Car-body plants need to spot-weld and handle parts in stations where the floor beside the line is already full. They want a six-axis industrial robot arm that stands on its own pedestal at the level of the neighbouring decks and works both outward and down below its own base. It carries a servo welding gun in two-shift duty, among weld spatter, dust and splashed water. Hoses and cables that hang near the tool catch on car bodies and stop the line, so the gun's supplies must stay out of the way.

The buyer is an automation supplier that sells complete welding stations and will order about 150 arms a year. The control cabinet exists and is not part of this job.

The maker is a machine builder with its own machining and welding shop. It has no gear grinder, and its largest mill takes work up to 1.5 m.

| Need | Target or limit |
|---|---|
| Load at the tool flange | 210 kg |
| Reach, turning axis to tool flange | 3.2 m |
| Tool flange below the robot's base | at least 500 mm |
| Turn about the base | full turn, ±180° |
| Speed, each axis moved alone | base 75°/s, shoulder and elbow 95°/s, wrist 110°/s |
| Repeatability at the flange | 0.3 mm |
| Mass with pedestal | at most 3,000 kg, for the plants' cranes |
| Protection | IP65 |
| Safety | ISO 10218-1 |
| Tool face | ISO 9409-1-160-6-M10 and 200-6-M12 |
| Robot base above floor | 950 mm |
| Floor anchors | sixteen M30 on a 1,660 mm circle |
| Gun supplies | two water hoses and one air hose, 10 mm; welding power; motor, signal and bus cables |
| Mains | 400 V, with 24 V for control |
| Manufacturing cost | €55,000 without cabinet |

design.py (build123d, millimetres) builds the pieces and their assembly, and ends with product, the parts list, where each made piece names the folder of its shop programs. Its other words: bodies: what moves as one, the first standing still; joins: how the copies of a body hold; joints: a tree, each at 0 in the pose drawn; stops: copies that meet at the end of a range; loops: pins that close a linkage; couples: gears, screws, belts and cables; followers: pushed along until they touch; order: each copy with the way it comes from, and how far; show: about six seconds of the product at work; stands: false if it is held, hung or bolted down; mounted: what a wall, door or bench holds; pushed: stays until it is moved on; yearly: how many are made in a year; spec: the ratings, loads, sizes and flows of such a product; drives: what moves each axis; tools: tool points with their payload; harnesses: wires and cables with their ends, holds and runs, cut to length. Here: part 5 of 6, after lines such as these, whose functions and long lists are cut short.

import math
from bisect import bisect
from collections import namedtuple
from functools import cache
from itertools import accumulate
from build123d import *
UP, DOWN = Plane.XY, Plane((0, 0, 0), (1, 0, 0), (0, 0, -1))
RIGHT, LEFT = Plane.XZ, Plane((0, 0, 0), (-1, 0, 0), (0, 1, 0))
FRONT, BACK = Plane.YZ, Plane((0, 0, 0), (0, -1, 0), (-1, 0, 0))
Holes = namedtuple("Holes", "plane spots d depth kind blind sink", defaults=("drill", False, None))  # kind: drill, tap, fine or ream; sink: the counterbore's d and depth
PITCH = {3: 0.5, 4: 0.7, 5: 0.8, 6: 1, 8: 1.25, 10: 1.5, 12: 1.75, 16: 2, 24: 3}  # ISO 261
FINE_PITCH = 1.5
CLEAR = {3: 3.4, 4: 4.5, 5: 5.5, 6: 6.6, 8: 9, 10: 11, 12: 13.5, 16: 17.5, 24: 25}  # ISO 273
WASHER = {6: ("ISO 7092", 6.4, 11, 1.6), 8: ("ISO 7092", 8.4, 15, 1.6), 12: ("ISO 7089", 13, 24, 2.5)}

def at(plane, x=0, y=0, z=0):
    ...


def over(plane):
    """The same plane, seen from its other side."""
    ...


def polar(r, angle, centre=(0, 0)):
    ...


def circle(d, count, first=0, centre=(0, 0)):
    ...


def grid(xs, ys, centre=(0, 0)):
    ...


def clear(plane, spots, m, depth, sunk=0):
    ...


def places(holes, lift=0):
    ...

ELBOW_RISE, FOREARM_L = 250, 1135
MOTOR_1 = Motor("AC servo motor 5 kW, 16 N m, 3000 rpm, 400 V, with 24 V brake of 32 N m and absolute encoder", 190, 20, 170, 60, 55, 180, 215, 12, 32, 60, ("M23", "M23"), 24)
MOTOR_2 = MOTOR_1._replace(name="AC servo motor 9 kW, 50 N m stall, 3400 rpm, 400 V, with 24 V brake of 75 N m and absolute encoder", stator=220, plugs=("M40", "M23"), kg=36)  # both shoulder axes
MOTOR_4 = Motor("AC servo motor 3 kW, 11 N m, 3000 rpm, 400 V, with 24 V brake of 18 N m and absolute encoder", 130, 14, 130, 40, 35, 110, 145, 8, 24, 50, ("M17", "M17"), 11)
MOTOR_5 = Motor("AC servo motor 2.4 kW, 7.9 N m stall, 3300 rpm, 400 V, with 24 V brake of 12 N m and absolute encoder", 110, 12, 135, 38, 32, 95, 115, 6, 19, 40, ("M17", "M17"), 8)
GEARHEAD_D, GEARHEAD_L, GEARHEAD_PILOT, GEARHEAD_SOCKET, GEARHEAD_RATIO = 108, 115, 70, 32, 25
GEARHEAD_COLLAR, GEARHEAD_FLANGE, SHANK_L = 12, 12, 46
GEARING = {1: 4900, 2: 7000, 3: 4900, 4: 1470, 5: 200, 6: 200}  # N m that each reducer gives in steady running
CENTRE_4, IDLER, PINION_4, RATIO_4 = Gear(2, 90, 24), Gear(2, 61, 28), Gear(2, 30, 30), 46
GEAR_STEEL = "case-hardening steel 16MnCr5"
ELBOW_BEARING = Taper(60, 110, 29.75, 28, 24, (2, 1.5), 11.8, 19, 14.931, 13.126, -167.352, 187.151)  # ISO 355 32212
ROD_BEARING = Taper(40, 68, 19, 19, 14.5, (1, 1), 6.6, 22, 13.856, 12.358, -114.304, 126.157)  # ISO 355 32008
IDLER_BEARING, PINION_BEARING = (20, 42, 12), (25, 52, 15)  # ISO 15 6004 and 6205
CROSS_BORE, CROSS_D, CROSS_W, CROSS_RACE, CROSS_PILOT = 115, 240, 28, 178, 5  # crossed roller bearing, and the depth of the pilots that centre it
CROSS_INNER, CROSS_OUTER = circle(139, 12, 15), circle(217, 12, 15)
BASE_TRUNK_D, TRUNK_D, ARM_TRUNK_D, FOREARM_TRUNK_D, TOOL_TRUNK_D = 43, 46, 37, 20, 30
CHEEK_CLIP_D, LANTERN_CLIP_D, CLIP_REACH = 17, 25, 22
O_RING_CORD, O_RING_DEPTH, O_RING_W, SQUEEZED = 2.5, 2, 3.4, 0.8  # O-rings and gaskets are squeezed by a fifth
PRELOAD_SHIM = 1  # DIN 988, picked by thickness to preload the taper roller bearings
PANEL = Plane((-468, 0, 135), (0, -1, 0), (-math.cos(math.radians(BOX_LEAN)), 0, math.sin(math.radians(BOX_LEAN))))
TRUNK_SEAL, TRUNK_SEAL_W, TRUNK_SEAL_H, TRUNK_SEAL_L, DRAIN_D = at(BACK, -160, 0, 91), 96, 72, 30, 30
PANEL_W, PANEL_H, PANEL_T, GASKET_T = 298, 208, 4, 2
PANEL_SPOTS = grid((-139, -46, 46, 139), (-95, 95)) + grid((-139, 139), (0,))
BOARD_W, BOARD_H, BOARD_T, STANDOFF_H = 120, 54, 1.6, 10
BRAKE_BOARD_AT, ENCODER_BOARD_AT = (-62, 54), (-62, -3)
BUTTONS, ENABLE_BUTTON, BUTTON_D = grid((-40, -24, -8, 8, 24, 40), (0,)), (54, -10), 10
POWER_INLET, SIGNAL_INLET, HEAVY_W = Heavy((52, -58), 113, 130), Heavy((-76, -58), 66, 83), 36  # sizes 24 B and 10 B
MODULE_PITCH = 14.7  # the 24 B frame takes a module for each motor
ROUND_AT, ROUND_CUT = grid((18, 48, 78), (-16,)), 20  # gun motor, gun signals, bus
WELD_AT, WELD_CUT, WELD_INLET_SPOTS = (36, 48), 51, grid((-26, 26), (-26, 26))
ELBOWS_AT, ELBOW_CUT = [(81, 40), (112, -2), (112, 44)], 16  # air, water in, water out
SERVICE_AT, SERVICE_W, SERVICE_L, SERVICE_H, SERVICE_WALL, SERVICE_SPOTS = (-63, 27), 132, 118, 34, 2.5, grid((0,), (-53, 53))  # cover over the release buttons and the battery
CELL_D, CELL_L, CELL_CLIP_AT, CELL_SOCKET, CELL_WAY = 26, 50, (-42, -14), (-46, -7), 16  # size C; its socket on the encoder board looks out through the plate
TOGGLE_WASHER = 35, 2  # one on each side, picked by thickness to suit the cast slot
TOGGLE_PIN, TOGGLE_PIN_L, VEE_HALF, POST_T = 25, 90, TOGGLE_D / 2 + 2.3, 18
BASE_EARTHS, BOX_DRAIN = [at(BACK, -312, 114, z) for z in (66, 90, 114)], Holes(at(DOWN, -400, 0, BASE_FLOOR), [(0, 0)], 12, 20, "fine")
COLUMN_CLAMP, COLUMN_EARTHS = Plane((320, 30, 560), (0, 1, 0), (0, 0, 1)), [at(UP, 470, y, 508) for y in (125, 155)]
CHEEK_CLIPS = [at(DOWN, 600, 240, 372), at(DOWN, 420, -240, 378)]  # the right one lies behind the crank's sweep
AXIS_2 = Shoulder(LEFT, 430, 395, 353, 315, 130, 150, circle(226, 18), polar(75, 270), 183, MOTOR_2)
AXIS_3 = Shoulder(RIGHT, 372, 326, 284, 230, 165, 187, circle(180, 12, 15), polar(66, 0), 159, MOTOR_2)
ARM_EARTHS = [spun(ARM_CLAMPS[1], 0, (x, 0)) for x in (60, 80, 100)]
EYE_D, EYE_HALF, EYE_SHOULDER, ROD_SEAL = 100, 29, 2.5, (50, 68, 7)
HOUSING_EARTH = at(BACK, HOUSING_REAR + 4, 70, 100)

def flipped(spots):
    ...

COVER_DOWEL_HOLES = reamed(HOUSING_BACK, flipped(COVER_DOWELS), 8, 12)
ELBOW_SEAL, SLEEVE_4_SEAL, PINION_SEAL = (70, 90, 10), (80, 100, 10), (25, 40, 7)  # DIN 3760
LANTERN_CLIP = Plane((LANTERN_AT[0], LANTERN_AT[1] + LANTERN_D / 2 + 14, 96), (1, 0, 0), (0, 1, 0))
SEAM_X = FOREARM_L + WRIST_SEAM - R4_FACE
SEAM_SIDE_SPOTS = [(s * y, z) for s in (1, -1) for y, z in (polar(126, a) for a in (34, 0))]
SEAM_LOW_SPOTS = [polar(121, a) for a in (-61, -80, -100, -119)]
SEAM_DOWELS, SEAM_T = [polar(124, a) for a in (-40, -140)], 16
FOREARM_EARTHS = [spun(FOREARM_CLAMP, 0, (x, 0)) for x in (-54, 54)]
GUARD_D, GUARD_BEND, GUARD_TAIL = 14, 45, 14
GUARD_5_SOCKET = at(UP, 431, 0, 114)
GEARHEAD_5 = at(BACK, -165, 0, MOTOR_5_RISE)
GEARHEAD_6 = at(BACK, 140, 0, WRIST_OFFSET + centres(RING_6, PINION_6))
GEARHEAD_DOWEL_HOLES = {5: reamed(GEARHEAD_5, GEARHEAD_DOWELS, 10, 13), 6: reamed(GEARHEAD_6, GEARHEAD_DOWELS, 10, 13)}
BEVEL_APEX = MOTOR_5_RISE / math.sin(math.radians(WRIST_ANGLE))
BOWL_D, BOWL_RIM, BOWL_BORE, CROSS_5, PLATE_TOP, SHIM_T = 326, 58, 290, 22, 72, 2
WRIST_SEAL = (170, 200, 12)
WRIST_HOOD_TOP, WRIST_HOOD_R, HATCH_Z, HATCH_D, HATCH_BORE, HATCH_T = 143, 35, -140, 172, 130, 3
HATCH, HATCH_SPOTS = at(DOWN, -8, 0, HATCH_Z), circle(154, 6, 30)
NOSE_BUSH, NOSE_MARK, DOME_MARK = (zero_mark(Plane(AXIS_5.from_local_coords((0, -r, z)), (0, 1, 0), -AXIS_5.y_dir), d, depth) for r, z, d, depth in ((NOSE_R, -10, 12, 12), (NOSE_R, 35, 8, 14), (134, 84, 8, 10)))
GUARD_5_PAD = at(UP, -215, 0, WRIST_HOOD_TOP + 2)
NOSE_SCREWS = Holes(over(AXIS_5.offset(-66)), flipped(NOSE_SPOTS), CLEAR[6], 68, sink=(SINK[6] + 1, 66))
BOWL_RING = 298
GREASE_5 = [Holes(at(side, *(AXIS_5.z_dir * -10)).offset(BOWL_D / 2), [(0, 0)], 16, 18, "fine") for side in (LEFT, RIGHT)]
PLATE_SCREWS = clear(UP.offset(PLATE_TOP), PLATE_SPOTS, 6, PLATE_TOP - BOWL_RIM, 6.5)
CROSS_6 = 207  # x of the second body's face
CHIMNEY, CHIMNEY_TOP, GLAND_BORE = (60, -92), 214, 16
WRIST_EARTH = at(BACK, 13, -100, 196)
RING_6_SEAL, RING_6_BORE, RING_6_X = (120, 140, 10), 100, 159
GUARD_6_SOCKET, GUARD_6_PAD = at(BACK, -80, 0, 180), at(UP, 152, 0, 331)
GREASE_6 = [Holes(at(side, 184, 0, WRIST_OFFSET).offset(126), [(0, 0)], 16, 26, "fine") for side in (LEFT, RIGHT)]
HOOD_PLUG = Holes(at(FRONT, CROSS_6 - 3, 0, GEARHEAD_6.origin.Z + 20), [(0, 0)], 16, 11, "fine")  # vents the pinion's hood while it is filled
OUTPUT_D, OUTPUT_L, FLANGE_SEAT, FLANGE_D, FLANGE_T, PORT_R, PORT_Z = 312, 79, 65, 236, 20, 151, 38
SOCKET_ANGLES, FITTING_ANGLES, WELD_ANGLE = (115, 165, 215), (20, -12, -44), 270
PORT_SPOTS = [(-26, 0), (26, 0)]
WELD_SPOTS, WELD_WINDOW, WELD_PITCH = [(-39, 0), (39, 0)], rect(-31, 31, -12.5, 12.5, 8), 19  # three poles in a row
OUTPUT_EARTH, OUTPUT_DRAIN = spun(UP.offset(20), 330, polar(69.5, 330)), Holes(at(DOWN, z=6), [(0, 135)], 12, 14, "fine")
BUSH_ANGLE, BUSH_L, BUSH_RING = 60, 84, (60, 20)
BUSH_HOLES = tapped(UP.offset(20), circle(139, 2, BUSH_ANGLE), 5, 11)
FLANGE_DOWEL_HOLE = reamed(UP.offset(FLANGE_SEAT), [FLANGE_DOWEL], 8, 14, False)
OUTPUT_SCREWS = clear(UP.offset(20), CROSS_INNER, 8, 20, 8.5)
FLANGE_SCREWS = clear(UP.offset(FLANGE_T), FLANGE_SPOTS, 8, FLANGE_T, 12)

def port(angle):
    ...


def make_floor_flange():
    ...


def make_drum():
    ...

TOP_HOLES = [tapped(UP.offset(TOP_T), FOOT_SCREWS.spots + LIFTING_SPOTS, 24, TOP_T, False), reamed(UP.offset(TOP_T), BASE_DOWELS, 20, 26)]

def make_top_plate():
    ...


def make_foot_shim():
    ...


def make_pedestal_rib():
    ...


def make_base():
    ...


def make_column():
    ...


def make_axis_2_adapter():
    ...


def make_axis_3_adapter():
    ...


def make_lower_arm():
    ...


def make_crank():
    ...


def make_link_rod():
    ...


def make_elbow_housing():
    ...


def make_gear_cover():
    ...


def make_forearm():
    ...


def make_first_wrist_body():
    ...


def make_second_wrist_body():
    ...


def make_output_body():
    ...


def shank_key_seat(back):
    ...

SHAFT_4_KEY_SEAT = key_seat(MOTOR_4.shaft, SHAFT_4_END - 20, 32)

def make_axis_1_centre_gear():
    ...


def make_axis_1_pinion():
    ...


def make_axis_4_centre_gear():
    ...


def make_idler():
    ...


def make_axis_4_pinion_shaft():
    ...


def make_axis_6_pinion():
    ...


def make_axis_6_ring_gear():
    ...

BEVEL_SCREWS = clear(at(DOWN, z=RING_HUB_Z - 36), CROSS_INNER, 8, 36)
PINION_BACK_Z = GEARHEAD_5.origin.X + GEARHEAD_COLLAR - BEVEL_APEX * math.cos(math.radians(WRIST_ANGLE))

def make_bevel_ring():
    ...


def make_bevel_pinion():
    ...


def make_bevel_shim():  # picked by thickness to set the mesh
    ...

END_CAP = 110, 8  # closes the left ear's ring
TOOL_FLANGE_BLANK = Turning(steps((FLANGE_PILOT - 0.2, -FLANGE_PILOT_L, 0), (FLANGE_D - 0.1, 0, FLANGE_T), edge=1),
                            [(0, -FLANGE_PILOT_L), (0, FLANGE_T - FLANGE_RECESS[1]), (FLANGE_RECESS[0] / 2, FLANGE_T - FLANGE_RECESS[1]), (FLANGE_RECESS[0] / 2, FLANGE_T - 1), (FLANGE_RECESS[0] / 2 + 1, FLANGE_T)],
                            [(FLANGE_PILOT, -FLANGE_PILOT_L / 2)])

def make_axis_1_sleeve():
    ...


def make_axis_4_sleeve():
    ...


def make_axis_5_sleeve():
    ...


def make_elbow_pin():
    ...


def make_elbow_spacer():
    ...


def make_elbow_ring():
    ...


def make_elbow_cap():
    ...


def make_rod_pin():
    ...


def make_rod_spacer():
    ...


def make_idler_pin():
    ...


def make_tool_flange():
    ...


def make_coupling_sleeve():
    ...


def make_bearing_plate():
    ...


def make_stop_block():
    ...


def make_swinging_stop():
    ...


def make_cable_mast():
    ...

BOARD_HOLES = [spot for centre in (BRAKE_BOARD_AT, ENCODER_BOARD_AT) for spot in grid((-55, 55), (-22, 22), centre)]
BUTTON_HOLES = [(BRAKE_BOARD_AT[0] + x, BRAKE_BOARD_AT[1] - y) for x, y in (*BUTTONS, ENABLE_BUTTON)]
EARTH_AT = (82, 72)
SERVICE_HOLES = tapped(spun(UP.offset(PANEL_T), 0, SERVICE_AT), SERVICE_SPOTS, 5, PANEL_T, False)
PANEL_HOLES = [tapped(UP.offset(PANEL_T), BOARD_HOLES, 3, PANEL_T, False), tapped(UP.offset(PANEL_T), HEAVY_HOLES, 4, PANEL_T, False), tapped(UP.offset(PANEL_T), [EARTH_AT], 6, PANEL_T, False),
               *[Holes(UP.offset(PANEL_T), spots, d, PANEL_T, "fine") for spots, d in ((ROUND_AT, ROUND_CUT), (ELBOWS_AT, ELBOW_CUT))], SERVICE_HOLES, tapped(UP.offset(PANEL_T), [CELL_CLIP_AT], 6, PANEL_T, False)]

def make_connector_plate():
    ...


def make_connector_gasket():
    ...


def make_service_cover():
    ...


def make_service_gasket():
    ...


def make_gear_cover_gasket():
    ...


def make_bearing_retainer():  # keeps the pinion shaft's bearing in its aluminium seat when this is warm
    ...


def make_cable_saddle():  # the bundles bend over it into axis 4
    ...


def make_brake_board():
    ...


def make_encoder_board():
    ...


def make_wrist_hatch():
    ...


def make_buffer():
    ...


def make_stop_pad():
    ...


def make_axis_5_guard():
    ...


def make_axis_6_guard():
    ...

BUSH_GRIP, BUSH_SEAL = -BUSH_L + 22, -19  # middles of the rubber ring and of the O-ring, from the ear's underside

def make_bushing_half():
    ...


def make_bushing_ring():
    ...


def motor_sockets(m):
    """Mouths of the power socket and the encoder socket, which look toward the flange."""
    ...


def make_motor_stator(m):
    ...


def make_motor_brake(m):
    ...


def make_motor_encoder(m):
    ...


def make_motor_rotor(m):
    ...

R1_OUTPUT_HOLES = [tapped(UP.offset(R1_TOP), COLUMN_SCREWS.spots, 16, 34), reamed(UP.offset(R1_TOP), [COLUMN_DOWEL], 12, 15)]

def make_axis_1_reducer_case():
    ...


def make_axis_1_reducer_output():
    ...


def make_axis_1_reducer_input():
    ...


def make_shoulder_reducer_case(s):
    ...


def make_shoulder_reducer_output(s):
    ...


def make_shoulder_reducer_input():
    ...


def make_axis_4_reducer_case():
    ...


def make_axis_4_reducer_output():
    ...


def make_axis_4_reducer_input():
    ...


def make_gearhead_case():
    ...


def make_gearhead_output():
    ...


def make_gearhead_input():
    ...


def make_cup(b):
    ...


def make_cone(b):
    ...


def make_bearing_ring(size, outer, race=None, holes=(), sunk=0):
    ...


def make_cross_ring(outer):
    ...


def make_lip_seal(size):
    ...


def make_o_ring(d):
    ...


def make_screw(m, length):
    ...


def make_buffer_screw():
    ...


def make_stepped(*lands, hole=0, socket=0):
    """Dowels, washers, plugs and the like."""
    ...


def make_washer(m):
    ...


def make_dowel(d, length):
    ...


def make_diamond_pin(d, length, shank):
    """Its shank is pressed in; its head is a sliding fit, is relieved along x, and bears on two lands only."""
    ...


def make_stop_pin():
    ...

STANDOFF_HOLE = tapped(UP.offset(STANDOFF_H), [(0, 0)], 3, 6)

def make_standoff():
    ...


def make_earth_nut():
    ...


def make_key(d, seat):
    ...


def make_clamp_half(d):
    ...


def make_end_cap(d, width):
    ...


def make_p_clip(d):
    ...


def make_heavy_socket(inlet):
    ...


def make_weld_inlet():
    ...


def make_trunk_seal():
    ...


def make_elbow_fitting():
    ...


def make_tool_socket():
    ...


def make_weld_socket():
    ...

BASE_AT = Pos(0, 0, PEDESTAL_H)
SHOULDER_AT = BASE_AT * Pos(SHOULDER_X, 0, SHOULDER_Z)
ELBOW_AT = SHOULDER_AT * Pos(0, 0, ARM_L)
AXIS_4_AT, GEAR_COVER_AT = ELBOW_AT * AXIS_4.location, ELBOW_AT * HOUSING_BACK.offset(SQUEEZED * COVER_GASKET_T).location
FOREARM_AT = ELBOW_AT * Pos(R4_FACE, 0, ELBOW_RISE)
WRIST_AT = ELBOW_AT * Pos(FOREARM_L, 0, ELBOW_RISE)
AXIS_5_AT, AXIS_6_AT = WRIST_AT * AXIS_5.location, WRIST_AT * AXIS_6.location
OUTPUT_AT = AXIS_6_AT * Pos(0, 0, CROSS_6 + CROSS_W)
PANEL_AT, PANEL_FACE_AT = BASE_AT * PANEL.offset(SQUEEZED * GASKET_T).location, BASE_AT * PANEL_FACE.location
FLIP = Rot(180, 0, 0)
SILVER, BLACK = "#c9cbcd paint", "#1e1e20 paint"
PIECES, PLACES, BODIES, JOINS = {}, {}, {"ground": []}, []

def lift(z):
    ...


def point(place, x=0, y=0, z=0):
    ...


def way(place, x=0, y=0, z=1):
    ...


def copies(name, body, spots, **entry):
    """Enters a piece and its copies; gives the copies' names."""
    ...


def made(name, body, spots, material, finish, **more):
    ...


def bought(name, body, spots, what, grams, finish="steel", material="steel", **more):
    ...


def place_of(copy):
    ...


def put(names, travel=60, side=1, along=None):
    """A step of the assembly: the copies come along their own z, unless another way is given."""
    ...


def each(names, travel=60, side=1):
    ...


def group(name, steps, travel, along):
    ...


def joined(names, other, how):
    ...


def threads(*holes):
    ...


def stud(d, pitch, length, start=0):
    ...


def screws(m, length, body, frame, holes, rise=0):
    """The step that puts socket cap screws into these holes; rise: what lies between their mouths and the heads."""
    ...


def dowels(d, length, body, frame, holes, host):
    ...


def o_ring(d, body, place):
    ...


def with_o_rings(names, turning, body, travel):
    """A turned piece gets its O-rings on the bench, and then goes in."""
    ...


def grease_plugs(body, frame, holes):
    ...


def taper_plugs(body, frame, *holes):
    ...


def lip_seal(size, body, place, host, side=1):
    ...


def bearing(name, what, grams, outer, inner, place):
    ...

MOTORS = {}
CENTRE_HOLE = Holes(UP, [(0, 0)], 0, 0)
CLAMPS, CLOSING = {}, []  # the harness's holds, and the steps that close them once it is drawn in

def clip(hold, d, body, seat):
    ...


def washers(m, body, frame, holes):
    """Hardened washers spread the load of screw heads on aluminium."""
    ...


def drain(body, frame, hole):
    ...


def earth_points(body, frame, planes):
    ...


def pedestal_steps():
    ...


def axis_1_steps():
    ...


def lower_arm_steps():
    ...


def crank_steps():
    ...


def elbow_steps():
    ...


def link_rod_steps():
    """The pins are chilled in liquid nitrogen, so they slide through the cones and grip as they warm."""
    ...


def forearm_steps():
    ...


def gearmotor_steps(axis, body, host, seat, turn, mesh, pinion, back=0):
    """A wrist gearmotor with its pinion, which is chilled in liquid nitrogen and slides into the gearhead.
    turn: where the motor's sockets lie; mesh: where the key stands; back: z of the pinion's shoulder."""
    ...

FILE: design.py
def wrist_steps():
    seat_5, seat_6 = WRIST_AT * GEARHEAD_5.location, WRIST_AT * GEARHEAD_6.location
    what = "bolted crossed roller bearing 115 x 240 x 28, sealed, plain holes in both rings, static 135 kN"
    cross_5, cross_6, bevel = AXIS_5_AT * lift(CROSS_5 + CROSS_W) * FLIP, AXIS_6_AT * lift(CROSS_6), AXIS_5_AT * lift(BEVEL_APEX)
    outer_screws = clear(UP.offset(CROSS_W), CROSS_OUTER, 8, CROSS_W, 9)
    mesh_5, mesh_6 = 270, 90  # a gap of each pinion faces a tooth of its ring
    bevel_pinion = made("Bevel pinion", "pinion 5", seat_5 * Rot(0, 0, mesh_5) * lift(PINION_BACK_Z - GEARHEAD_COLLAR) * FLIP, GEAR_STEEL, "ground steel")
    spur_pinion = made("Axis 6 pinion", "pinion 6", seat_6 * Rot(0, 0, mesh_6) * lift(-GEARHEAD_COLLAR) * FLIP, GEAR_STEEL, "ground steel")
    second = [
        {"put": made("Second wrist body", "wrist", WRIST_AT, "ductile iron", SILVER)},
        dowels(8, 40, "wrist", WRIST_AT, DOME_MARK, "Second wrist body-1"),
        lip_seal(RING_6_SEAL, "wrist", AXIS_6_AT * lift(144), "Second wrist body-1"),
        put(made("Axis 6 ring gear", "flange", cross_6 * Rot(0, 0, 90) * FLIP, GEAR_STEEL, "ground steel"), 80, -1),
        put(bearing("Wrist bearing", what, (3900, 2900), "wrist", "flange", cross_6)),
        screws(8, 30, "wrist", cross_6, outer_screws),
        *gearmotor_steps(6, "wrist", "Second wrist body-1", seat_6, 90, mesh_6, spur_pinion),
        put(bought("Cable gland", "wrist", WRIST_AT * Pos(*CHIMNEY, CHIMNEY_TOP), "split cable gland M25, four-hole insert", 40, "nickel", "brass", threads=stud(25, FINE_PITCH, 8)), 20),
        *earth_points("wrist", WRIST_AT, [WRIST_EARTH]),
        *group("axis 5 bearing", [
            {"put": made("Bearing plate", "forearm", AXIS_5_AT, "ductile iron", SILVER)},
            lip_seal(WRIST_SEAL, "forearm", AXIS_5_AT * lift(PLATE_TOP - 2) * FLIP, "Bearing plate-1", -1),
            put(bearing("Wrist bearing", what, (3900, 2900), "forearm", "wrist", cross_5)),
            screws(8, 30, "forearm", cross_5, outer_screws)], 60, way(cross_5)),
        put(made("Axis 5 sleeve", "wrist", AXIS_5_AT, "acetal (POM)", "black plastic"), 120, -1),
        put(made("Bevel shim", "wrist", AXIS_5_AT * lift(CROSS_5 - SHIM_T), "steel DC01", "steel"), side=-1),
        put(made("Bevel ring", "wrist", bevel, GEAR_STEEL, "ground steel"), side=-1),
        screws(8, 80, "wrist", bevel, BEVEL_SCREWS)]
    first = [
        {"put": made("First wrist body", "forearm", WRIST_AT, "aluminium A356", SILVER)},
        put(joined(bought("Gauge bush", "forearm", WRIST_AT * places(NOSE_BUSH)[0], "headed drill bush DIN 172, 8 x 12 x 10", 5, "blackened steel"), "First wrist body-1", "press"), 20),
        dowels(8, 28, "forearm", WRIST_AT, NOSE_MARK, "First wrist body-1"),
        lip_seal(WRIST_SEAL, "forearm", AXIS_5_AT * lift(-52), "First wrist body-1"),
        o_ring(BOWL_RING, "forearm", AXIS_5_AT * lift(BOWL_RIM - O_RING_DEPTH / 2) * FLIP),
        *group("second wrist body", second, 160, way(AXIS_5_AT)),
        screws(6, 20, "forearm", AXIS_5_AT, PLATE_SCREWS),
        washers(6, "forearm", WRIST_AT, NOSE_SCREWS),
        screws(6, 70, "forearm", WRIST_AT, NOSE_SCREWS, WASHER[6][-1]),
        *gearmotor_steps(5, "forearm", "First wrist body-1", seat_5, 180, mesh_5, bevel_pinion, PINION_BACK_Z),
        *taper_plugs("forearm", WRIST_AT, *GREASE_5), *taper_plugs("wrist", WRIST_AT, *GREASE_6), *grease_plugs("wrist", WRIST_AT, HOOD_PLUG)]
    steps = group("wrist", first, 260, [1, 0, 0])
    for spots, out in ((SEAM_SIDE_SPOTS[:2], [0, 50, 0]), (SEAM_SIDE_SPOTS[2:], [0, -50, 0]), (SEAM_LOW_SPOTS, [0, 0, -50])):
        seats = Holes(over(FRONT.offset(SEAM_X - SEAM_T)), flipped(spots), 0, 0)
        steps += [{"put": step["put"], "path": [[-step["travel"], 0, 0], out]} for step in (washers(8, "forearm", FOREARM_AT, seats), screws(8, 35, "forearm", FOREARM_AT, seats, WASHER[8][-1]))]
    return steps


def guard_steps():
    steps = []
    for axis, body, socket, pad, out in ((5, "forearm", FOREARM_AT * Pos(GUARD_5_SOCKET.origin), GUARD_5_PAD, [0, 0, 1]), (6, "wrist", WRIST_AT * Pos(GUARD_6_SOCKET.origin), GUARD_6_PAD, [-1, 0, 0])):
        steps += [put(made(f"Axis {axis} guard", body, socket * RIGHT.location, "structural steel S355", BLACK), 40, along=out), screws(6, 25, body, WRIST_AT * pad.location, CENTRE_HOLE, GUARD_D)]
    return steps


def dressing_steps():
    """The harness has been drawn in; it is clamped with all axes at mid-travel. The seal in the base is tightened through the connector box."""
    seat = BASE_AT * TRUNK_SEAL.location
    seal = bought("Trunk seal", "ground", seat, f"split cable transit for a cast opening {TRUNK_SEAL_W} x {TRUNK_SEAL_H}, screw-expanded, IP65", 320, "black rubber", "rubber EPDM")
    CLAMPS["base"] = {"by": seal[0], "at": point(seat, z=TRUNK_SEAL_L / 2), "along": [1, 0, 0], "after": seal[0]}
    clips = [step for hold, place in zip(("left cheek", "right cheek"), CHEEK_CLIPS) for step in clip(hold, CHEEK_CLIP_D, "column", BASE_AT * place.location)]
    return [put(joined(seal, "Base-1", "press"), 330), *CLOSING, *clips, *clip("lantern", LANTERN_CLIP_D, "elbow", GEAR_COVER_AT * LANTERN_CLIP.location)]


def flange_steps():
    ears = [OUTPUT_AT * lift(20) * Rot(0, 0, BUSH_ANGLE + a) for a in (0, 180)]
    halves, flange, hatch = made("Bushing half", "flange", ears, "PA12", "black plastic"), OUTPUT_AT * lift(FLANGE_SEAT), WRIST_AT * HATCH.location
    ports = [OUTPUT_AT * port(a).location for a in (*SOCKET_ANGLES, WELD_ANGLE)]
    return [
        *group("output body", [{"put": made("Output body", "flange", OUTPUT_AT, "ductile iron", BLACK)}, drain("flange", OUTPUT_AT, OUTPUT_DRAIN)], 60, [1, 0, 0]),
        screws(8, 55, "flange", OUTPUT_AT, OUTPUT_SCREWS),
        *earth_points("flange", OUTPUT_AT, [OUTPUT_EARTH]),
        *group("bushing", [{"put": made("Bushing ring", "flange", ears[0] * lift(BUSH_GRIP - BUSH_RING[1] / 2), "rubber NBR", "black rubber")}, *[put([half], along=way(ear, 1, 0, 0)) for half, ear in zip(halves, ears)],
                           o_ring(RING_6_BORE, "flange", ears[0] * lift(BUSH_SEAL)) | {"travel": 80}], 160, [1, 0, 0]),
        screws(5, 12, "flange", OUTPUT_AT, BUSH_HOLES, 5),
        *each(bought("Tool socket", "flange", ports[:3], "flanged feed-through socket, M23 outside and M12 inside, 630 V 16 A, IP67 on both sides, with gasket", 120, "nickel", "zinc"), 20),
        put(bought("Weld socket", "flange", ports[3], "welding power connector, 3 poles, 600 V 135 A, angled, with twin earth terminal, gasket and a seal on each lead, IP67", 600, "black plastic", "PA6"), 20),
        *[screws(5, 12, "flange", seat, Holes(UP.offset(4), spots, 0, 0)) | {"travel": 90} for seat, spots in zip(ports, [PORT_SPOTS] * 3 + [WELD_SPOTS])],
        *each(bought("Tool fitting", "flange", [OUTPUT_AT * port(a).offset(2).location for a in FITTING_ANGLES], "bulkhead fitting M16x1.5 with nipple and union nut for hose 10", 45, "nickel", "brass", threads=stud(16, FINE_PITCH, 10)), 25),
        dowels(8, 20, "flange", OUTPUT_AT, FLANGE_DOWEL_HOLE._replace(depth=10), "Output body-1"),
        *dressing_steps(),
        *panel_steps(),
        *with_o_rings(made("Tool flange", "flange", flange, "alloy steel 42CrMo4", "blackened steel"), TOOL_FLANGE_BLANK, "flange", 60),
        screws(8, 20, "flange", flange, FLANGE_SCREWS),
        put(made("Wrist hatch", "forearm", hatch, "steel DC01", BLACK)),
        screws(5, 10, "forearm", hatch, Holes(UP.offset(HATCH_T), HATCH_SPOTS, 0, 0))]


def panel_steps():
    def outside(spots):
        return [PANEL_FACE_AT * Pos(x, y) for x, y in spots]

    inside, earth = PANEL_AT * FLIP, PANEL_AT * Pos(*EARTH_AT) * FLIP
    plate = [
        {"put": made("Connector plate", "ground", PANEL_AT, "mild steel S235", SILVER)},
        put(bought("Power socket", "ground", outside([POWER_INLET.at]), "heavy-duty bulkhead socket, size 24 B, six 4-pole crimp modules 830 V 40 A, with screen clamp frame", 480, "grey paint", "aluminium"), 30),
        put(bought("Heavy-duty socket", "ground", outside([SIGNAL_INLET.at]), "heavy-duty bulkhead socket, size 10 B, 18 poles, 500 V 16 A", 260, "grey paint", "aluminium"), 30),
        put(bought("Weld inlet", "ground", outside([WELD_AT]), "flanged welding power inlet, 3 poles, 600 V 135 A, with twin earth terminal, gasket and a seal on each lead, IP67", 330, "black plastic", "PA6"), 20),
        screws(4, 8, "ground", PANEL_AT, PANEL_HOLES[1], 4),
        put(bought("Panel socket", "ground", outside(ROUND_AT), "feed-through panel socket, M23 outside and M12 inside, M20 thread, 630 V 16 A, IP67 on both sides", 60, "nickel", "zinc", threads=stud(ROUND_CUT, FINE_PITCH, 8)), 20),
        put(bought("Elbow fitting", "ground", outside(ELBOWS_AT), "bulkhead swivel elbow M16x1.5 with nipple and union nut for hose 10", 70, "black plastic", "brass", threads=stud(ELBOW_CUT, FINE_PITCH, 8)), 25),
        screws(6, 12, "ground", PANEL_AT, PANEL_HOLES[2]),
        put(bought("Earth washer", "ground", earth, "serrated lock washer DIN 6798 A 6.4", 0.4, "zinc steel"), 20),
        put(copies("Earth nut", "ground", earth * lift(0.7), bought="ISO4032 M6"), 20),
        put(joined(bought("Button boot", "ground", outside(BUTTON_HOLES), "silicone sealing boot for a 10 mm hole", 1, "black rubber", "silicone"), "Connector plate-1", "press"), 15),
        put(bought("Standoff", "ground", [inside * Pos(x, y) for x, y in flipped(BOARD_HOLES)], "standoff M3 x 10, male and female", 2, "brass", "brass", threads=stud(3, PITCH[3], PANEL_T) + threads(STANDOFF_HOLE)), 15),
        *[put(made(name, "ground", inside * Pos(x, -y, STANDOFF_H), "FR4", "green"), 20) for name, (x, y) in (("Brake board", BRAKE_BOARD_AT), ("Encoder board", ENCODER_BOARD_AT))],
        screws(3, 6, "ground", inside, Holes(UP.offset(STANDOFF_H + BOARD_T), flipped(BOARD_HOLES), 0, 0))]
    return [put(made("Connector gasket", "ground", BASE_AT * PANEL.location, "rubber NBR", "black rubber")), *group("connector plate", plate, 60, way(PANEL_AT)),
            screws(6, 16, "ground", PANEL_FACE_AT, Holes(UP, PANEL_SPOTS, 0, 0)), *service_steps()]


def service_steps():
    seat, cover, squeezed = PANEL_FACE_AT * Pos(*CELL_CLIP_AT) * Rot(0, 0, 90), PANEL_FACE_AT * Pos(*SERVICE_AT), SQUEEZED * GASKET_T
    cell = bought("Backup battery", "ground", seat * at(LEFT, CLIP_REACH, -CELL_L / 2, CELL_D / 2 + 3).location, "lithium thionyl chloride battery ER26500, 3.6 V 8.5 Ah, not rechargeable, with fuse, lead and plug", 56, "grey plastic")
    band = bought(f"Lined clip {CELL_D}", "ground", seat, f"rubber-lined steel clip DIN 3016, {CELL_D} mm, band 15 wide, M6", 16, "zinc steel")
    return [*group("battery", [{"put": band}, put(joined(cell, band[0], "clamp"))], 40, way(seat)), screws(6, 10, "ground", seat, CENTRE_HOLE, 2),
            put(made("Service gasket", "ground", cover, "rubber NBR", "black rubber")), put(made("Service cover", "ground", cover * lift(squeezed), "PA12", "grey plastic")),
            screws(5, 40, "ground", PANEL_AT, SERVICE_HOLES, squeezed + SERVICE_H)]


ORDER = [*pedestal_steps(), *axis_1_steps(), *lower_arm_steps(), *crank_steps(), *elbow_steps(), *link_rod_steps(), *forearm_steps(), *wrist_steps(), *flange_steps(), *guard_steps()]


# The control cabinet holds the fuses, the six servo amplifiers and the stop circuit, which takes the torque away and lets the brakes fall.
# 400 V, amplifiers 1 to 6: 9, 22, 18, 6, 4 and 4 A without end, through a module of the power socket to each motor: sleeved single cores to 1, 2 and 3, and cables to 4, 5 and 6, whose screens are clamped at both ends.
# 24 V brake output, 4.4 A: through the heavy-duty socket and the brake board to a pair for each brake, which shares the motor's plug by a two-hole gland.
# 24 V rail, 1.2 A: the brake board's release buttons, behind its enabling button, and the encoder board, which makes 5 V at 0.6 A; a screened cable to each encoder, earthed through the board.
# 3.6 V battery, 0.4 mA without mains: the six turn counters, for over two years.
# Earth: from the power socket to connector plate and base. The welding earth goes through to the output body, and feeds a chain of 16 mm2 bonds across every joint,
# from the base to the second wrist body, each end on a screw of its own. The first wrist body is bolted to the forearm on bare faces.
# Welding gun: motor, signals, bus, welding current, air and water pass from the connector plate to the output body.

ENDS, CABLES = {}, []
WIRES = [["PE", first, second, f"{mm2} mm2 green-yellow flex"] for first, second, mm2 in (
    ("power.25", "earth.1", 6), ("power.26", "base earth 1.1", 10), ("weld in.3", "base earth 3.1", 16), ("base earth 2.1", "column earth 1.1", 16), ("column earth 2.1", "arm earth 2.1", 16),
    ("arm earth 1.1", "elbow earth 1.1", 16), ("arm earth 3.1", "forearm earth 1.1", 16), ("forearm earth 2.1", "wrist earth 1.1", 16), ("weld in.3", "weld out.3", 16), ("weld out.3", "flange earth 1.1", 16))]
PHASES, BRAKE_PINS = ("U", "V", "W", "PE"), ("5", "6")
WELD_AMPS = round(180 * math.sqrt(0.05))  # the gun transformer's 180 A at 5% duty
POWER_COLOURS, SIGNAL_COLOURS = ("brown", "black", "grey", "green-yellow"), ("white", "brown", "green", "yellow", "grey", "pink")


def rear(copy, by, depth, pins=(), **more):
    """An end at the back of a socket or fitting; pins: where its contacts stand."""
    place = place_of(copy)
    spots = {"pins": {str(k): point(place, x, y, -depth) for k, (x, y) in enumerate(pins, 1)}} if pins else {}
    return {"on": copy, "by": by, "at": point(place, z=-depth), "out": way(place, z=-1), **spots, **more}


def cable(kind, d, first, second, cores=()):
    CABLES.append({"kind": kind, "d": d, "from": first, "to": second, **({"cores": cores} if cores else {})})


def earth_ring(copy, seat, angle):
    """A ring terminal on a screw that stands on the seat; angle: the way its wire leaves."""
    return {"on": copy, "by": "ring M6", "at": point(seat, *polar(4, angle)), "out": way(seat, *polar(1, angle), 0), "row": way(seat)}


def motor_cables(axis, amps, mm2, d=0):
    """d: the size of a screened power cable; the three large motors have single cores, which bear five times the twist."""
    m, place, names = MOTORS[axis]
    big = m.square == MOTOR_1.square
    for end, mouth, plug in zip(("motor", "encoder"), motor_sockets(m), m.plugs):
        ENDS[f"{end} {axis}"] = {"on": names[2], "by": f"{plug} 6", "at": point(place, *mouth), "out": way(place, z=-1), "keyed": f"{end} insert", "fitted_in_place": axis == 6}
    ENDS[f"brake {axis}"] = {"board": "Brake board-1", "ref": f"J{axis + 1}", "keyed": "numbered sleeve"}
    ENDS[f"count {axis}"] = {"board": "Encoder board-1", "ref": f"J{axis}", "keyed": "numbered sleeve"}
    cores = [[net + str(axis) * (net != "PE"), str(4 * axis - 3 + k), str(k + 1), POWER_COLOURS[k], amps * (net != "PE")] for k, net in enumerate(PHASES)]
    if d:
        cable(f"4x{mm2} screened robot cable", d, "power", f"motor {axis}", cores)
    else:
        WIRES.extend([net, f"power.{first}", f"motor {axis}.{second}", f"{mm2} mm2 {colour} flex 600 V", load] for net, first, second, colour, load in cores)
    cable("2x0.5 robot cable", 5, f"brake {axis}", f"motor {axis}", [[net, str(k + 1), BRAKE_PINS[k], SIGNAL_COLOURS[k], 0.9 if big else 0.55] for k, net in enumerate((f"BRAKE{axis}", "GND"))])
    cable("6x0.25 screened twisted-pair robot cable", 6.1, f"count {axis}", f"encoder {axis}",
          [[net, str(k + 1), str(k + 1), SIGNAL_COLOURS[k], 0.1 if k < 2 else 0.01] for k, net in enumerate(("+5V", "GND", f"DATA{axis}+", f"DATA{axis}-", "BACKUP", "SCREEN"))])


def tool_cables():
    """The welding gun's lines, from the connector plate to the output body."""
    lines = (("gun motor", "4x1 screened robot cable", 7.4, ("GUN U", "GUN V", "GUN W", "PE"), POWER_COLOURS, 6),
             ("gun signals", "6x0.25 screened twisted-pair robot cable", 6.1, ("REF+", "REF-", "SIN+", "SIN-", "COS+", "COS-"), SIGNAL_COLOURS, 0.05),
             ("bus", "4x0.25 screened twisted-pair robot cable", 5.3, ("BUS 24V", "BUS 0V", "CAN H", "CAN L"), SIGNAL_COLOURS, 0.5))
    for n, (name, kind, d, nets, colours, amps) in enumerate(lines, 1):
        ENDS[f"{name} in"], ENDS[f"{name} out"] = (rear(f"{socket} socket-{n}", "M12 power 4" if amps > 2 else f"M12 {8 if len(nets) > 4 else 4}", depth, keyed="coded insert") for socket, depth in (("Panel", 14), ("Tool", 12)))
        cable(kind, d, f"{name} in", f"{name} out", [[net, str(k + 1), str(k + 1), colours[k], amps * (net != "PE")] for k, net in enumerate(nets)])
    for n, name in enumerate(HOSES, 1):
        ENDS[f"{name} in"], ENDS[f"{name} out"] = rear(f"Elbow fitting-{n}", "fitting", 16), rear(f"Tool fitting-{n}", "fitting", 16)
        cable("black PU hose 10x6.5", 10, f"{name} in", f"{name} out")
    ENDS["weld in"] = rear("Weld inlet-1", "screw", 14, circle(24, 3, 90), amps=135, mm2=35)
    ENDS["weld out"] = rear("Weld socket-1", "screw", 16, grid((-WELD_PITCH, 0, WELD_PITCH), (0,)), amps=135, mm2=35)
    WIRES.extend([f"WELD {k}", f"weld in.{k}", f"weld out.{k}", "25 mm2 black flex 600 V", WELD_AMPS] for k in (1, 2))


HOSES = "air", "water", "return"
SERVICES = "gun motor", "gun signals", "bus", *HOSES, "weld"
ENDS["power"] = rear("Power socket-1", "spring", 14, [(MODULE_PITCH * (k - 2.5) + x, y) for k in range(6) for x, y in ((-3, -12), (3, -4), (-3, 4), (3, 12))] + grid((-51, 51), (0,)), amps=40, mm2=10)  # the last two are the frame's earths
ENDS["earth"] = earth_ring("Connector plate-1", PANEL_AT * Pos(*EARTH_AT) * FLIP, 118)
for name, casting, seats, angles in (("base", "Base-1", BASE_EARTHS, (10, 0, -10)), ("column", "Column-1", COLUMN_EARTHS, (200, 190)), ("arm", "Lower arm-1", ARM_EARTHS, (270, 90, 270)),
                                     ("elbow", "Elbow housing-1", [HOUSING_EARTH], [180]), ("forearm", "Forearm-1", FOREARM_EARTHS, (270, 90)),
                                     ("wrist", "Second wrist body-1", [WRIST_EARTH], [80]), ("flange", "Output body-1", [OUTPUT_EARTH], [200])):
    for k, (seat, angle) in enumerate(zip(seats, angles), 1):
        ENDS[f"{name} earth {k}"] = earth_ring(casting, place_of(casting) * seat.location, angle)
for axis, size in enumerate(((9, 2.5), (22, 10), (18, 6), (6, 1, 7.4), (4, 0.75, 6.9), (4, 0.75, 6.9)), 1):
    motor_cables(axis, *size)
tool_cables()

HOLDS = {
    **CLAMPS,
    "gland": {"by": "Cable gland-1", "at": point(place_of("Cable gland-1"), z=8), "along": [0, 0, 1]},
    "bushing": {"by": "Bushing ring-1", "at": point(place_of("Bushing ring-1"), z=BUSH_RING[1] / 2), "along": [1, 0, 0], "after": "@bushing"},
    "boards": {"at": point(BASE_AT, -335, 45, 115), "along": [1, -0.3, -0.3]},
    "services": {"at": point(BASE_AT, -300, -35, 108), "along": [1, 0.4, -0.3]},
}
ELBOW_LOOP = (-240, 20, 20), (-250, 0, 190), (-130, -10, ELBOW_RISE), (150, -10, ELBOW_RISE)
LANTERN_LOOP = (-240, 195, 100), (-280, 105, 150), (-220, 35, 232), (-110, 18, ELBOW_RISE), (150, 16, ELBOW_RISE)
RUNS = [
    *[[f"{end} {axis}", length, "boards"] for end, lengths in (("brake", (180, 175, 170, 165, 165, 170)), ("count", (160, 150, 145, 140, 140, 150))) for axis, length in enumerate(lengths, 1)],
    *[[f"{name} in", length, "services"] for name, length in (("gun motor", 135), ("gun signals", 140), ("bus", 150), ("air", 210), ("weld", 210))],  # their slack lets the loose plate swing open
    *[[f"{name} in", length, point(BASE_AT, -280, -113, z), point(BASE_AT, -190, -113, z), point(BASE_AT, x - 40, -60, 115), point(BASE_AT, x, -32, 200), point(BASE_AT, x, -28, 450), "mast"]
      for name, length, x, z in (("water", 1165, 8, 110), ("return", 1195, -8, 122))],
    {"via": ["boards", 195, "base"], "cover": "ties"}, ["services", 145, "base"], {"via": ["power", 360, "base"], "cover": "ties"},
    ["power", 140, "earth"], ["power", 260, "base earth 1"], ["base earth 2", 200, "base"], ["weld in", 280, "base earth 3"], ["column", 200, "column earth 1"], ["weld out", 130, "flange earth 1"],
    ["column earth 2", 350, point(BASE_AT, 330, 125, 560), point(BASE_AT, 250, 85, 590), "column"], ["arm head", 135, "arm earth 2"], ["arm earth 1", 115, "arm head"], ["arm earth 3", 160, "arm head"],
    ["forearm", 110, "forearm earth 1"], ["forearm earth 2", 110, "forearm"], {"via": ["lantern", 270, point(ELBOW_AT, -185, 225, 95), point(ELBOW_AT, -110, 160, 90), "elbow earth 1"], "cover": "sleeve"}, {"via": ["gland", 105, "wrist earth 1"], "cover": "sleeve"},
    ["base", 860, point(BASE_AT, -40, 0, 105), point(BASE_AT, 0, 0, 190), point(BASE_AT, 0, 0, 450), "mast"],  # no cover: each line is free to twist by itself
    {"via": ["mast", 545, point(BASE_AT, 70, 5, 855), point(BASE_AT, 150, 15, 770), point(BASE_AT, 205, 28, 620), "column"], "cover": "braid"},
    *[{"via": ["column", length, point(BASE_AT, 415, 95, 595), point(BASE_AT, 320, 155, 590), point(BASE_AT, 150, 150, 530), point(BASE_AT, -60, 168, 520), end], "cover": "sleeve"} for end, length in (("motor 1", 790), ("encoder 1", 770))],
    {"via": ["column", 545, point(BASE_AT, 490, 60, 545), point(BASE_AT, 585, 90, 440), point(BASE_AT, 600, 150, 362), "left cheek"], "cover": "sleeve"},
    {"via": ["column", 560, point(BASE_AT, 455, -15, 540), point(BASE_AT, 480, -45, 420), point(BASE_AT, 415, -110, 355), "right cheek"], "cover": "sleeve"},
    {"via": ["left cheek", 355, "motor 2"], "cover": "sleeve"}, {"via": ["right cheek", 575, "motor 3"], "cover": "sleeve"}, ["left cheek", 410, "encoder 2"], ["right cheek", 535, "encoder 3"],
    *[[hold, length, f"{end} {axis}"] for hold, axis, *lengths in (("lantern", 4, 170, 165), ("gland", 6, 170, 170)) for end, length in zip(("motor", "encoder"), lengths)],
    {"via": ["column", 730, point(SHOULDER_AT, -330, 26, 35), point(SHOULDER_AT, -110, 17, -40), point(SHOULDER_AT, -10, 17, 50), "arm foot"], "cover": "braid"},
    {"via": ["arm foot", 835, point(SHOULDER_AT, -20, 28, 480), point(SHOULDER_AT, -100, 40, 720), "arm head"], "cover": "braid"},
    ["arm head", 560, point(ELBOW_AT, -170, 160, -90), point(ELBOW_AT, -80, 265, 40), "lantern"],
    ["lantern", 1185, *[point(ELBOW_AT, *spot) for spot in LANTERN_LOOP], "forearm"],  # held on the elbow housing, the wrist's cables only twist in the sleeve of axis 4, and don't slide
    *[["forearm", 490, point(FOREARM_AT, 640, side * 65, -35), point(FOREARM_AT, 735, side * 70, 70), point(FOREARM_AT, 710, side * 40, 140), end] for end, side in (("motor 5", 1), ("encoder 5", -1))],
    ["forearm", 900, point(WRIST_AT, -130, -20, -95), point(AXIS_5_AT, -25, 0, -40), point(AXIS_5_AT, -28, 0, 80), point(WRIST_AT, 58, -80, 140), "gland"],
    {"via": ["arm head", 2280, *[point(ELBOW_AT, *spot) for spot in ELBOW_LOOP], point(FOREARM_AT, 490, 0, -3),  # the gun's lines twist over the whole forearm
     point(WRIST_AT, -130, 12, -75), point(AXIS_5_AT, 8, 0, -40), point(AXIS_5_AT, 8, 0, 100), "bushing"], "cover": "braid"},
    *[["bushing", length, point(OUTPUT_AT, *polar(42, angle), PORT_Z), f"{name} out"] for name, angle, length in zip(SERVICES, (*SOCKET_ANGLES, *FITTING_ANGLES, WELD_ANGLE), (160, 165, 165, 205, 205, 205, 200))],
]
DATA_NETS = [f"DATA{axis}{sign}" for axis in sorted(MOTORS) for sign in "+-"]
HARNESSES = [
    {"name": "Panel", "after": "Encoder board-1",
     "ends": {"signals": rear("Heavy-duty socket-1", "spring", 14, [(x, y) for x in range(-25, 26, 10) for y in (-8, 0, 8)]),
              "brakes": {"board": "Brake board-1", "ref": "J1"}, "counts": {"board": "Encoder board-1", "ref": "J7"}},
     "runs": [["signals", 165, "brakes"], {"via": ["signals", 85, "counts"], "cover": "twisted"}],
     "wires": [*[[net, f"signals.{k}", f"counts.{k}", "AWG26 " + ("green" if k % 2 else "yellow"), 0.01] for k, net in enumerate(DATA_NETS, 1)],
               ["GND", "signals.13", "counts.13", "AWG24 blue", 0.2], ["+24V", "signals.14", "counts.14", "AWG24 red", 0.2], ["SCREEN", "signals.18", "counts.15", "AWG24 black", 0],
               ["+24V", "signals.15", "brakes.1", "AWG18 red", 1], ["GND", "signals.16", "brakes.2", "AWG18 blue", 4.4], ["BRAKES", "signals.17", "brakes.3", "AWG18 orange", 4.4]]},
    {"name": "Battery", "after": "@battery",
     "ends": {"cell": {"on": "Backup battery-1", "by": "lead", "at": point(place_of("Backup battery-1"), z=CELL_L), "out": way(place_of("Backup battery-1"))}, "backup": {"board": "Encoder board-1", "ref": "J8"}},
     "runs": [["cell", 70, "backup"]], "wires": [["CELL", "cell.1", "backup.1", "AWG26 red", 0.01], ["GND", "cell.2", "backup.2", "AWG26 black", 0.01]]},
    {"name": "Arm", "after": "@output body", "ends": ENDS, "holds": HOLDS, "runs": RUNS, "cables": CABLES, "wires": WIRES},
]


def hinge(name, on, moves, place, span=None, **more):
    return {"name": name, "type": "hinge", "on": on, "moves": moves, "at": point(place), "axis": way(place), **({"range": list(span)} if span else {}), **more}


def couple(follows, drive, ratio, between, **more):
    return {"follows": follows, "drive": drive, "ratio": ratio, "between": between, **more}


def drive(axis, ratio, torque, peak, speed, last=1, **more):
    """Rated: the motor's steady torque through the reducer at 90% efficiency, or the reducer's own rating if that is less; last: the ratio of a stage behind the reducer."""
    stator, *_, rotor = MOTORS[axis][2]
    return {"joint": f"axis {axis}", "by": [stator, rotor], "rated": round(min(0.9 * torque * ratio, GEARING[axis]) * last), "peak": peak, "speed": speed, "brake": True, **more}


def placed(name, shape):
    return [place * shape for place in PLACES[name]]


if __name__ == "__main__":
    assembly = Compound(children=[
        *placed("Top plate", make_top_plate()),  # Top plate
        *placed("Drum", make_drum()),  # Drum
        *placed("Floor flange", make_floor_flange()),  # Floor flange
        *placed("Pedestal rib", make_pedestal_rib()),  # Pedestal rib
        *placed("Base", make_base()),  # Base
        *placed("Swinging stop", make_swinging_stop()),  # Swinging stop
        *placed("Axis 1 centre gear", make_axis_1_centre_gear()),  # Axis 1 centre gear
        *placed("Column", make_column()),  # Column
        *placed("Stop block", make_stop_block()),  # Stop block
        *placed("Axis 1 sleeve", make_axis_1_sleeve()),  # Axis 1 sleeve
        *placed("Cable mast", make_cable_mast()),  # Cable mast
        *placed("Axis 1 pinion", make_axis_1_pinion()),  # Axis 1 pinion
        *placed("Buffer", make_buffer()),  # Buffer
        *placed("Lower arm", make_lower_arm()),  # Lower arm
        *placed("Axis 2 adapter", make_axis_2_adapter()),  # Axis 2 adapter
        *placed("Crank", make_crank()),  # Crank
        *placed("Axis 3 adapter", make_axis_3_adapter()),  # Axis 3 adapter
        *placed("Elbow housing", make_elbow_housing()),  # Elbow housing
        *placed("Axis 4 centre gear", make_axis_4_centre_gear()),  # Axis 4 centre gear
        *placed("Idler", make_idler()),  # Idler
        *placed("Idler pin", make_idler_pin()),  # Idler pin
        *placed("Gear cover gasket", make_gear_cover_gasket()),  # Gear cover gasket
        *placed("Gear cover", make_gear_cover()),  # Gear cover
        *placed("Bearing retainer", make_bearing_retainer()),  # Bearing retainer
        *placed("Axis 4 pinion shaft", make_axis_4_pinion_shaft()),  # Axis 4 pinion shaft
        *placed("Axis 4 sleeve", make_axis_4_sleeve()),  # Axis 4 sleeve
        *placed("Coupling sleeve", make_coupling_sleeve()),  # Coupling sleeve
        *placed("Cable saddle", make_cable_saddle()),  # Cable saddle
        *placed("Elbow pin", make_elbow_pin()),  # Elbow pin
        *placed("Elbow spacer", make_elbow_spacer()),  # Elbow spacer
        *placed("Elbow cap", make_elbow_cap()),  # Elbow cap
        *placed("Elbow ring", make_elbow_ring()),  # Elbow ring
        *placed("End cap", make_end_cap(*END_CAP)),  # End cap
        *placed("Link rod", make_link_rod()),  # Link rod
        *placed("Rod pin", make_rod_pin()),  # Rod pin
        *placed("Forearm", make_forearm()),  # Forearm
        *placed("Bevel pinion", make_bevel_pinion()),  # Bevel pinion
        *placed("Axis 6 pinion", make_axis_6_pinion()),  # Axis 6 pinion
        *placed("Second wrist body", make_second_wrist_body()),  # Second wrist body
        *placed("Axis 6 ring gear", make_axis_6_ring_gear()),  # Axis 6 ring gear
        *placed("Bearing plate", make_bearing_plate()),  # Bearing plate
        *placed("Bevel shim", make_bevel_shim()),  # Bevel shim

        *placed("Bevel ring", make_bevel_ring()),  # Bevel ring
        *placed("First wrist body", make_first_wrist_body()),  # First wrist body
        *placed("Bushing half", make_bushing_half()),  # Bushing half
        *placed("Output body", make_output_body()),  # Output body
        *placed("Bushing ring", make_bushing_ring()),  # Bushing ring
        *placed("Connector plate", make_connector_plate()),  # Connector plate
        *placed("Brake board", make_brake_board()),  # Brake board
        *placed("Encoder board", make_encoder_board()),  # Encoder board
        *placed("Connector gasket", make_connector_gasket()),  # Connector gasket
        *placed("Tool flange", make_tool_flange()),  # Tool flange
        *placed("Wrist hatch", make_wrist_hatch()),  # Wrist hatch
        *placed("Axis 5 guard", make_axis_5_guard()),  # Axis 5 guard
        *placed("Axis 6 guard", make_axis_6_guard()),  # Axis 6 guard
        *placed("Foot shim", make_foot_shim()),  # Foot shim
        *placed("Stop pad", make_stop_pad()),  # Stop pad
        *placed("Rod spacer", make_rod_spacer()),  # Rod spacer
        *placed("Axis 5 sleeve", make_axis_5_sleeve()),  # Axis 5 sleeve
        *placed("Service gasket", make_service_gasket()),  # Service gasket
        *placed("Service cover", make_service_cover()),  # Service cover
        *placed("Calibration bush", make_stepped((20, -16, 0), (28, 0, 6), hole=12)),  # Calibration bush
        *placed("Stop pin", make_stop_pin()),  # Stop pin
        *placed("Support washer", make_stepped((TOGGLE_WASHER[0], 0, TOGGLE_WASHER[1]), hole=TOGGLE_PIN + 0.1)),  # Support washer
        *placed("Axis 1 reducer case", make_axis_1_reducer_case()),  # Axis 1 reducer case
        *placed("Axis 1 reducer output", make_axis_1_reducer_output()),  # Axis 1 reducer output
        *placed("Axis 1 reducer input", make_axis_1_reducer_input()),  # Axis 1 reducer input
        *placed("Axis 1 motor stator", make_motor_stator(MOTOR_1)),  # Axis 1 motor stator
        *placed("Axis 1 motor brake", make_motor_brake(MOTOR_1)),  # Axis 1 motor brake
        *placed("Axis 1 motor encoder", make_motor_encoder(MOTOR_1)),  # Axis 1 motor encoder
        *placed("Axis 1 motor rotor", make_motor_rotor(MOTOR_1)),  # Axis 1 motor rotor
        *placed("Shaft end washer 45", make_stepped((45, 0, 4), hole=CLEAR[10])),  # Shaft end washer 45
        *placed("Taper plug", make_stepped((16, -10, 0), socket=8)),  # Taper plug
        *placed("Cable clamp 46", make_clamp_half(TRUNK_D)),  # Cable clamp 46
        *placed("Cable clamp 37", make_clamp_half(ARM_TRUNK_D)),  # Cable clamp 37
        *placed("Buffer screw", make_buffer_screw()),  # Buffer screw
        *placed("Axis 2 reducer case", make_shoulder_reducer_case(AXIS_2)),  # Axis 2 reducer case
        *placed("Axis 2 reducer output", make_shoulder_reducer_output(AXIS_2)),  # Axis 2 reducer output
        *placed("Axis 2 reducer input", make_shoulder_reducer_input()),  # Axis 2 reducer input
        *placed("Sealing ring", make_stepped((20, 0, 1.5), hole=16.2)),  # Sealing ring
        *placed("Grease plug", make_stepped((16, -12, 0), (21, 0, 3), socket=8)),  # Grease plug
        *placed("Axis 2 motor stator", make_motor_stator(MOTOR_2)),  # Axis 2 motor stator
        *placed("Axis 2 motor brake", make_motor_brake(MOTOR_2)),  # Axis 2 motor brake
        *placed("Axis 2 motor encoder", make_motor_encoder(MOTOR_2)),  # Axis 2 motor encoder
        *placed("Axis 2 motor rotor", make_motor_rotor(MOTOR_2)),  # Axis 2 motor rotor
        *placed("Axis 3 reducer case", make_shoulder_reducer_case(AXIS_3)),  # Axis 3 reducer case
        *placed("Axis 3 reducer output", make_shoulder_reducer_output(AXIS_3)),  # Axis 3 reducer output
        *placed("Axis 3 reducer input", make_shoulder_reducer_input()),  # Axis 3 reducer input
        *placed("Axis 3 motor stator", make_motor_stator(MOTOR_2)),  # Axis 3 motor stator
        *placed("Axis 3 motor brake", make_motor_brake(MOTOR_2)),  # Axis 3 motor brake
        *placed("Axis 3 motor encoder", make_motor_encoder(MOTOR_2)),  # Axis 3 motor encoder
        *placed("Axis 3 motor rotor", make_motor_rotor(MOTOR_2)),  # Axis 3 motor rotor
        *placed("Idler bearing outer ring", make_bearing_ring(IDLER_BEARING, True)),  # Idler bearing outer ring
        *placed("Idler bearing inner ring", make_bearing_ring(IDLER_BEARING, False)),  # Idler bearing inner ring
        *placed("Pinion bearing outer ring", make_bearing_ring(PINION_BEARING, True)),  # Pinion bearing outer ring
        *placed("Pinion bearing inner ring", make_bearing_ring(PINION_BEARING, False)),  # Pinion bearing inner ring
        *placed("Lip seal 70", make_lip_seal(ELBOW_SEAL)),  # Lip seal 70
        *placed("Axis 4 reducer case", make_axis_4_reducer_case()),  # Axis 4 reducer case
        *placed("Axis 4 reducer output", make_axis_4_reducer_output()),  # Axis 4 reducer output
        *placed("Axis 4 reducer input", make_axis_4_reducer_input()),  # Axis 4 reducer input
        *placed("Idler spacer", make_stepped((28, 0, IDLER.width - 2 * IDLER_BEARING[2]), hole=20.2)),  # Idler spacer
        *placed("Lip seal 80", make_lip_seal(SLEEVE_4_SEAL)),  # Lip seal 80
        *placed("Lip seal 25", make_lip_seal(PINION_SEAL)),  # Lip seal 25
        *placed("Coupling key", make_key(MOTOR_4.shaft, SHAFT_4_KEY_SEAT)),  # Coupling key
        *placed("Axis 4 motor stator", make_motor_stator(MOTOR_4)),  # Axis 4 motor stator
        *placed("Axis 4 motor brake", make_motor_brake(MOTOR_4)),  # Axis 4 motor brake
        *placed("Axis 4 motor encoder", make_motor_encoder(MOTOR_4)),  # Axis 4 motor encoder
        *placed("Axis 4 motor rotor", make_motor_rotor(MOTOR_4)),  # Axis 4 motor rotor
        *placed("Set screw", make_stepped((6, -10, 0), socket=3)),  # Set screw
        *placed("Elbow bearing outer ring", make_cup(ELBOW_BEARING)),  # Elbow bearing outer ring
        *placed("Elbow bearing inner ring", make_cone(ELBOW_BEARING)),  # Elbow bearing inner ring
        *placed("Shim 90", make_stepped((ELBOW_BEARING.d - 0.2, 0, PRELOAD_SHIM), hole=90.1)),  # Shim 90
        *placed("Rod bearing outer ring", make_cup(ROD_BEARING)),  # Rod bearing outer ring
        *placed("Rod bearing inner ring", make_cone(ROD_BEARING)),  # Rod bearing inner ring
        *placed("Shim 40", make_stepped((50, 0, PRELOAD_SHIM), hole=40.1)),  # Shim 40
        *placed("Cable clamp 20", make_clamp_half(FOREARM_TRUNK_D)),  # Cable clamp 20
        *placed("Lip seal 120", make_lip_seal(RING_6_SEAL)),  # Lip seal 120
        *placed("Wrist bearing outer ring", make_cross_ring(True)),  # Wrist bearing outer ring
        *placed("Wrist bearing inner ring", make_cross_ring(False)),  # Wrist bearing inner ring
        *placed("Gearhead case", make_gearhead_case()),  # Gearhead case
        *placed("Gearhead output", make_gearhead_output()),  # Gearhead output
        *placed("Gearhead input", make_gearhead_input()),  # Gearhead input
        *placed("Pinion key", make_key(GEARHEAD_SOCKET, shank_key_seat(0))),  # Pinion key
        *placed("Wrist motor stator", make_motor_stator(MOTOR_5)),  # Wrist motor stator
        *placed("Wrist motor brake", make_motor_brake(MOTOR_5)),  # Wrist motor brake
        *placed("Wrist motor encoder", make_motor_encoder(MOTOR_5)),  # Wrist motor encoder
        *placed("Wrist motor rotor", make_motor_rotor(MOTOR_5)),  # Wrist motor rotor
        *placed("Cable gland", make_stepped((25, -8, 0), (32, 0, 6), (28, 6, 18), hole=GLAND_BORE)),  # Cable gland
        *placed("Lip seal 170", make_lip_seal(WRIST_SEAL)),  # Lip seal 170
        *placed("Tool socket", make_tool_socket()),  # Tool socket
        *placed("Weld socket", make_weld_socket()),  # Weld socket
        *placed("Tool fitting", make_stepped((13, -16, -10), (16, -10, 0), (26, 0, 6), (18, 6, 12), hole=8)),  # Tool fitting
        *placed("Trunk seal", make_trunk_seal()),  # Trunk seal
        *placed("Lined clip 17", make_p_clip(CHEEK_CLIP_D)),  # Lined clip 17
        *placed("Lined clip 25", make_p_clip(LANTERN_CLIP_D)),  # Lined clip 25
        *placed("Lined clip 26", make_p_clip(CELL_D)),  # Lined clip 26
        *placed("Backup battery", make_stepped((CELL_D, 0, CELL_L))),  # Backup battery
        *placed("Breather drain", make_stepped((12, -10, 0), (17, 0, 5), socket=6)),  # Breather drain
        *placed("Grease nipple", make_stepped((6, -5.5, 0), (8, 0, 3), (4.5, 3, 6), (6.5, 6, 10), hole=2)),  # Grease nipple
        *placed("Lip seal 50", make_lip_seal(ROD_SEAL)),  # Lip seal 50
        *placed("Washer 6", make_washer(6)),  # Washer 6
        *placed("Washer 8", make_washer(8)),  # Washer 8
        *placed("Washer 12", make_washer(12)),  # Washer 12
        *placed("Power socket", make_heavy_socket(POWER_INLET)),  # Power socket
        *placed("Heavy-duty socket", make_heavy_socket(SIGNAL_INLET)),  # Heavy-duty socket
        *placed("Panel socket", make_stepped((18, -14, -8), (ROUND_CUT, -8, 0), (27, 0, 5), (23, 5, 22))),  # Panel socket
        *placed("Weld inlet", make_weld_inlet()),  # Weld inlet
        *placed("Elbow fitting", make_elbow_fitting()),  # Elbow fitting
        *placed("Earth washer", make_stepped((11, 0, 0.7), hole=6.4)),  # Earth washer
        *placed("Earth nut", make_earth_nut()),  # Earth nut
        *placed("Button boot", make_stepped((BUTTON_D + 1.2, -PANEL_T, 0), (14, 0, 2), (9, 2, 5))),  # Button boot
        *placed("Standoff", make_standoff()),  # Standoff
        *placed("O-ring 475", make_o_ring(475)),  # O-ring 475
        *placed("O-ring 310", make_o_ring(310)),  # O-ring 310
        *placed("O-ring 128", make_o_ring(128)),  # O-ring 128
        *placed("O-ring 180", make_o_ring(180)),  # O-ring 180
        *placed("O-ring 353", make_o_ring(353)),  # O-ring 353
        *placed("O-ring 337", make_o_ring(337)),  # O-ring 337
        *placed("O-ring 284", make_o_ring(284)),  # O-ring 284
        *placed("O-ring 268", make_o_ring(268)),  # O-ring 268
        *placed("O-ring 270", make_o_ring(270)),  # O-ring 270
        *placed("O-ring 80", make_o_ring(80)),  # O-ring 80
        *placed("O-ring 110", make_o_ring(110)),  # O-ring 110
        *placed("O-ring 70", make_o_ring(70)),  # O-ring 70
        *placed("O-ring 95", make_o_ring(95)),  # O-ring 95
        *placed("O-ring 298", make_o_ring(298)),  # O-ring 298
        *placed("O-ring 100", make_o_ring(100)),  # O-ring 100
        *placed("O-ring 184", make_o_ring(184)),  # O-ring 184
        *placed("Dowel 20x50", make_dowel(20, 50)),  # Dowel 20x50
        *placed("Diamond pin 20x50", make_diamond_pin(20, 50, TOP_HOLES[1].depth)),  # Diamond pin 20x50
        *placed("Diamond pin 12x30", make_diamond_pin(12, 30, R1_OUTPUT_HOLES[1].depth)),  # Diamond pin 12x30
        *placed("Diamond pin 10x24", make_diamond_pin(10, 24, GEARHEAD_DOWEL_HOLES[5].depth)),  # Diamond pin 10x24
        *placed("Diamond pin 8x20", make_diamond_pin(8, 20, COVER_DOWEL_HOLES.depth)),  # Diamond pin 8x20
        *placed("Gauge bush", make_stepped((NOSE_BUSH.d, -7, 0), (15, 0, 3), hole=8)),  # Gauge bush
        *placed("Dowel 8x40", make_dowel(8, 40)),  # Dowel 8x40
        *placed("Dowel 8x28", make_dowel(8, 28)),  # Dowel 8x28
        *placed("Dowel 8x20", make_dowel(8, 20)),  # Dowel 8x20
        *placed("Screw M3x6", make_screw(3, 6)),  # Screw M3x6
        *placed("Screw M4x8", make_screw(4, 8)),  # Screw M4x8
        *placed("Screw M4x10", make_screw(4, 10)),  # Screw M4x10
        *placed("Screw M5x10", make_screw(5, 10)),  # Screw M5x10
        *placed("Screw M5x12", make_screw(5, 12)),  # Screw M5x12
        *placed("Screw M5x16", make_screw(5, 16)),  # Screw M5x16
        *placed("Screw M5x40", make_screw(5, 40)),  # Screw M5x40
        *placed("Screw M6x10", make_screw(6, 10)),  # Screw M6x10
        *placed("Screw M6x12", make_screw(6, 12)),  # Screw M6x12
        *placed("Screw M6x16", make_screw(6, 16)),  # Screw M6x16
        *placed("Screw M6x20", make_screw(6, 20)),  # Screw M6x20
        *placed("Screw M6x25", make_screw(6, 25)),  # Screw M6x25
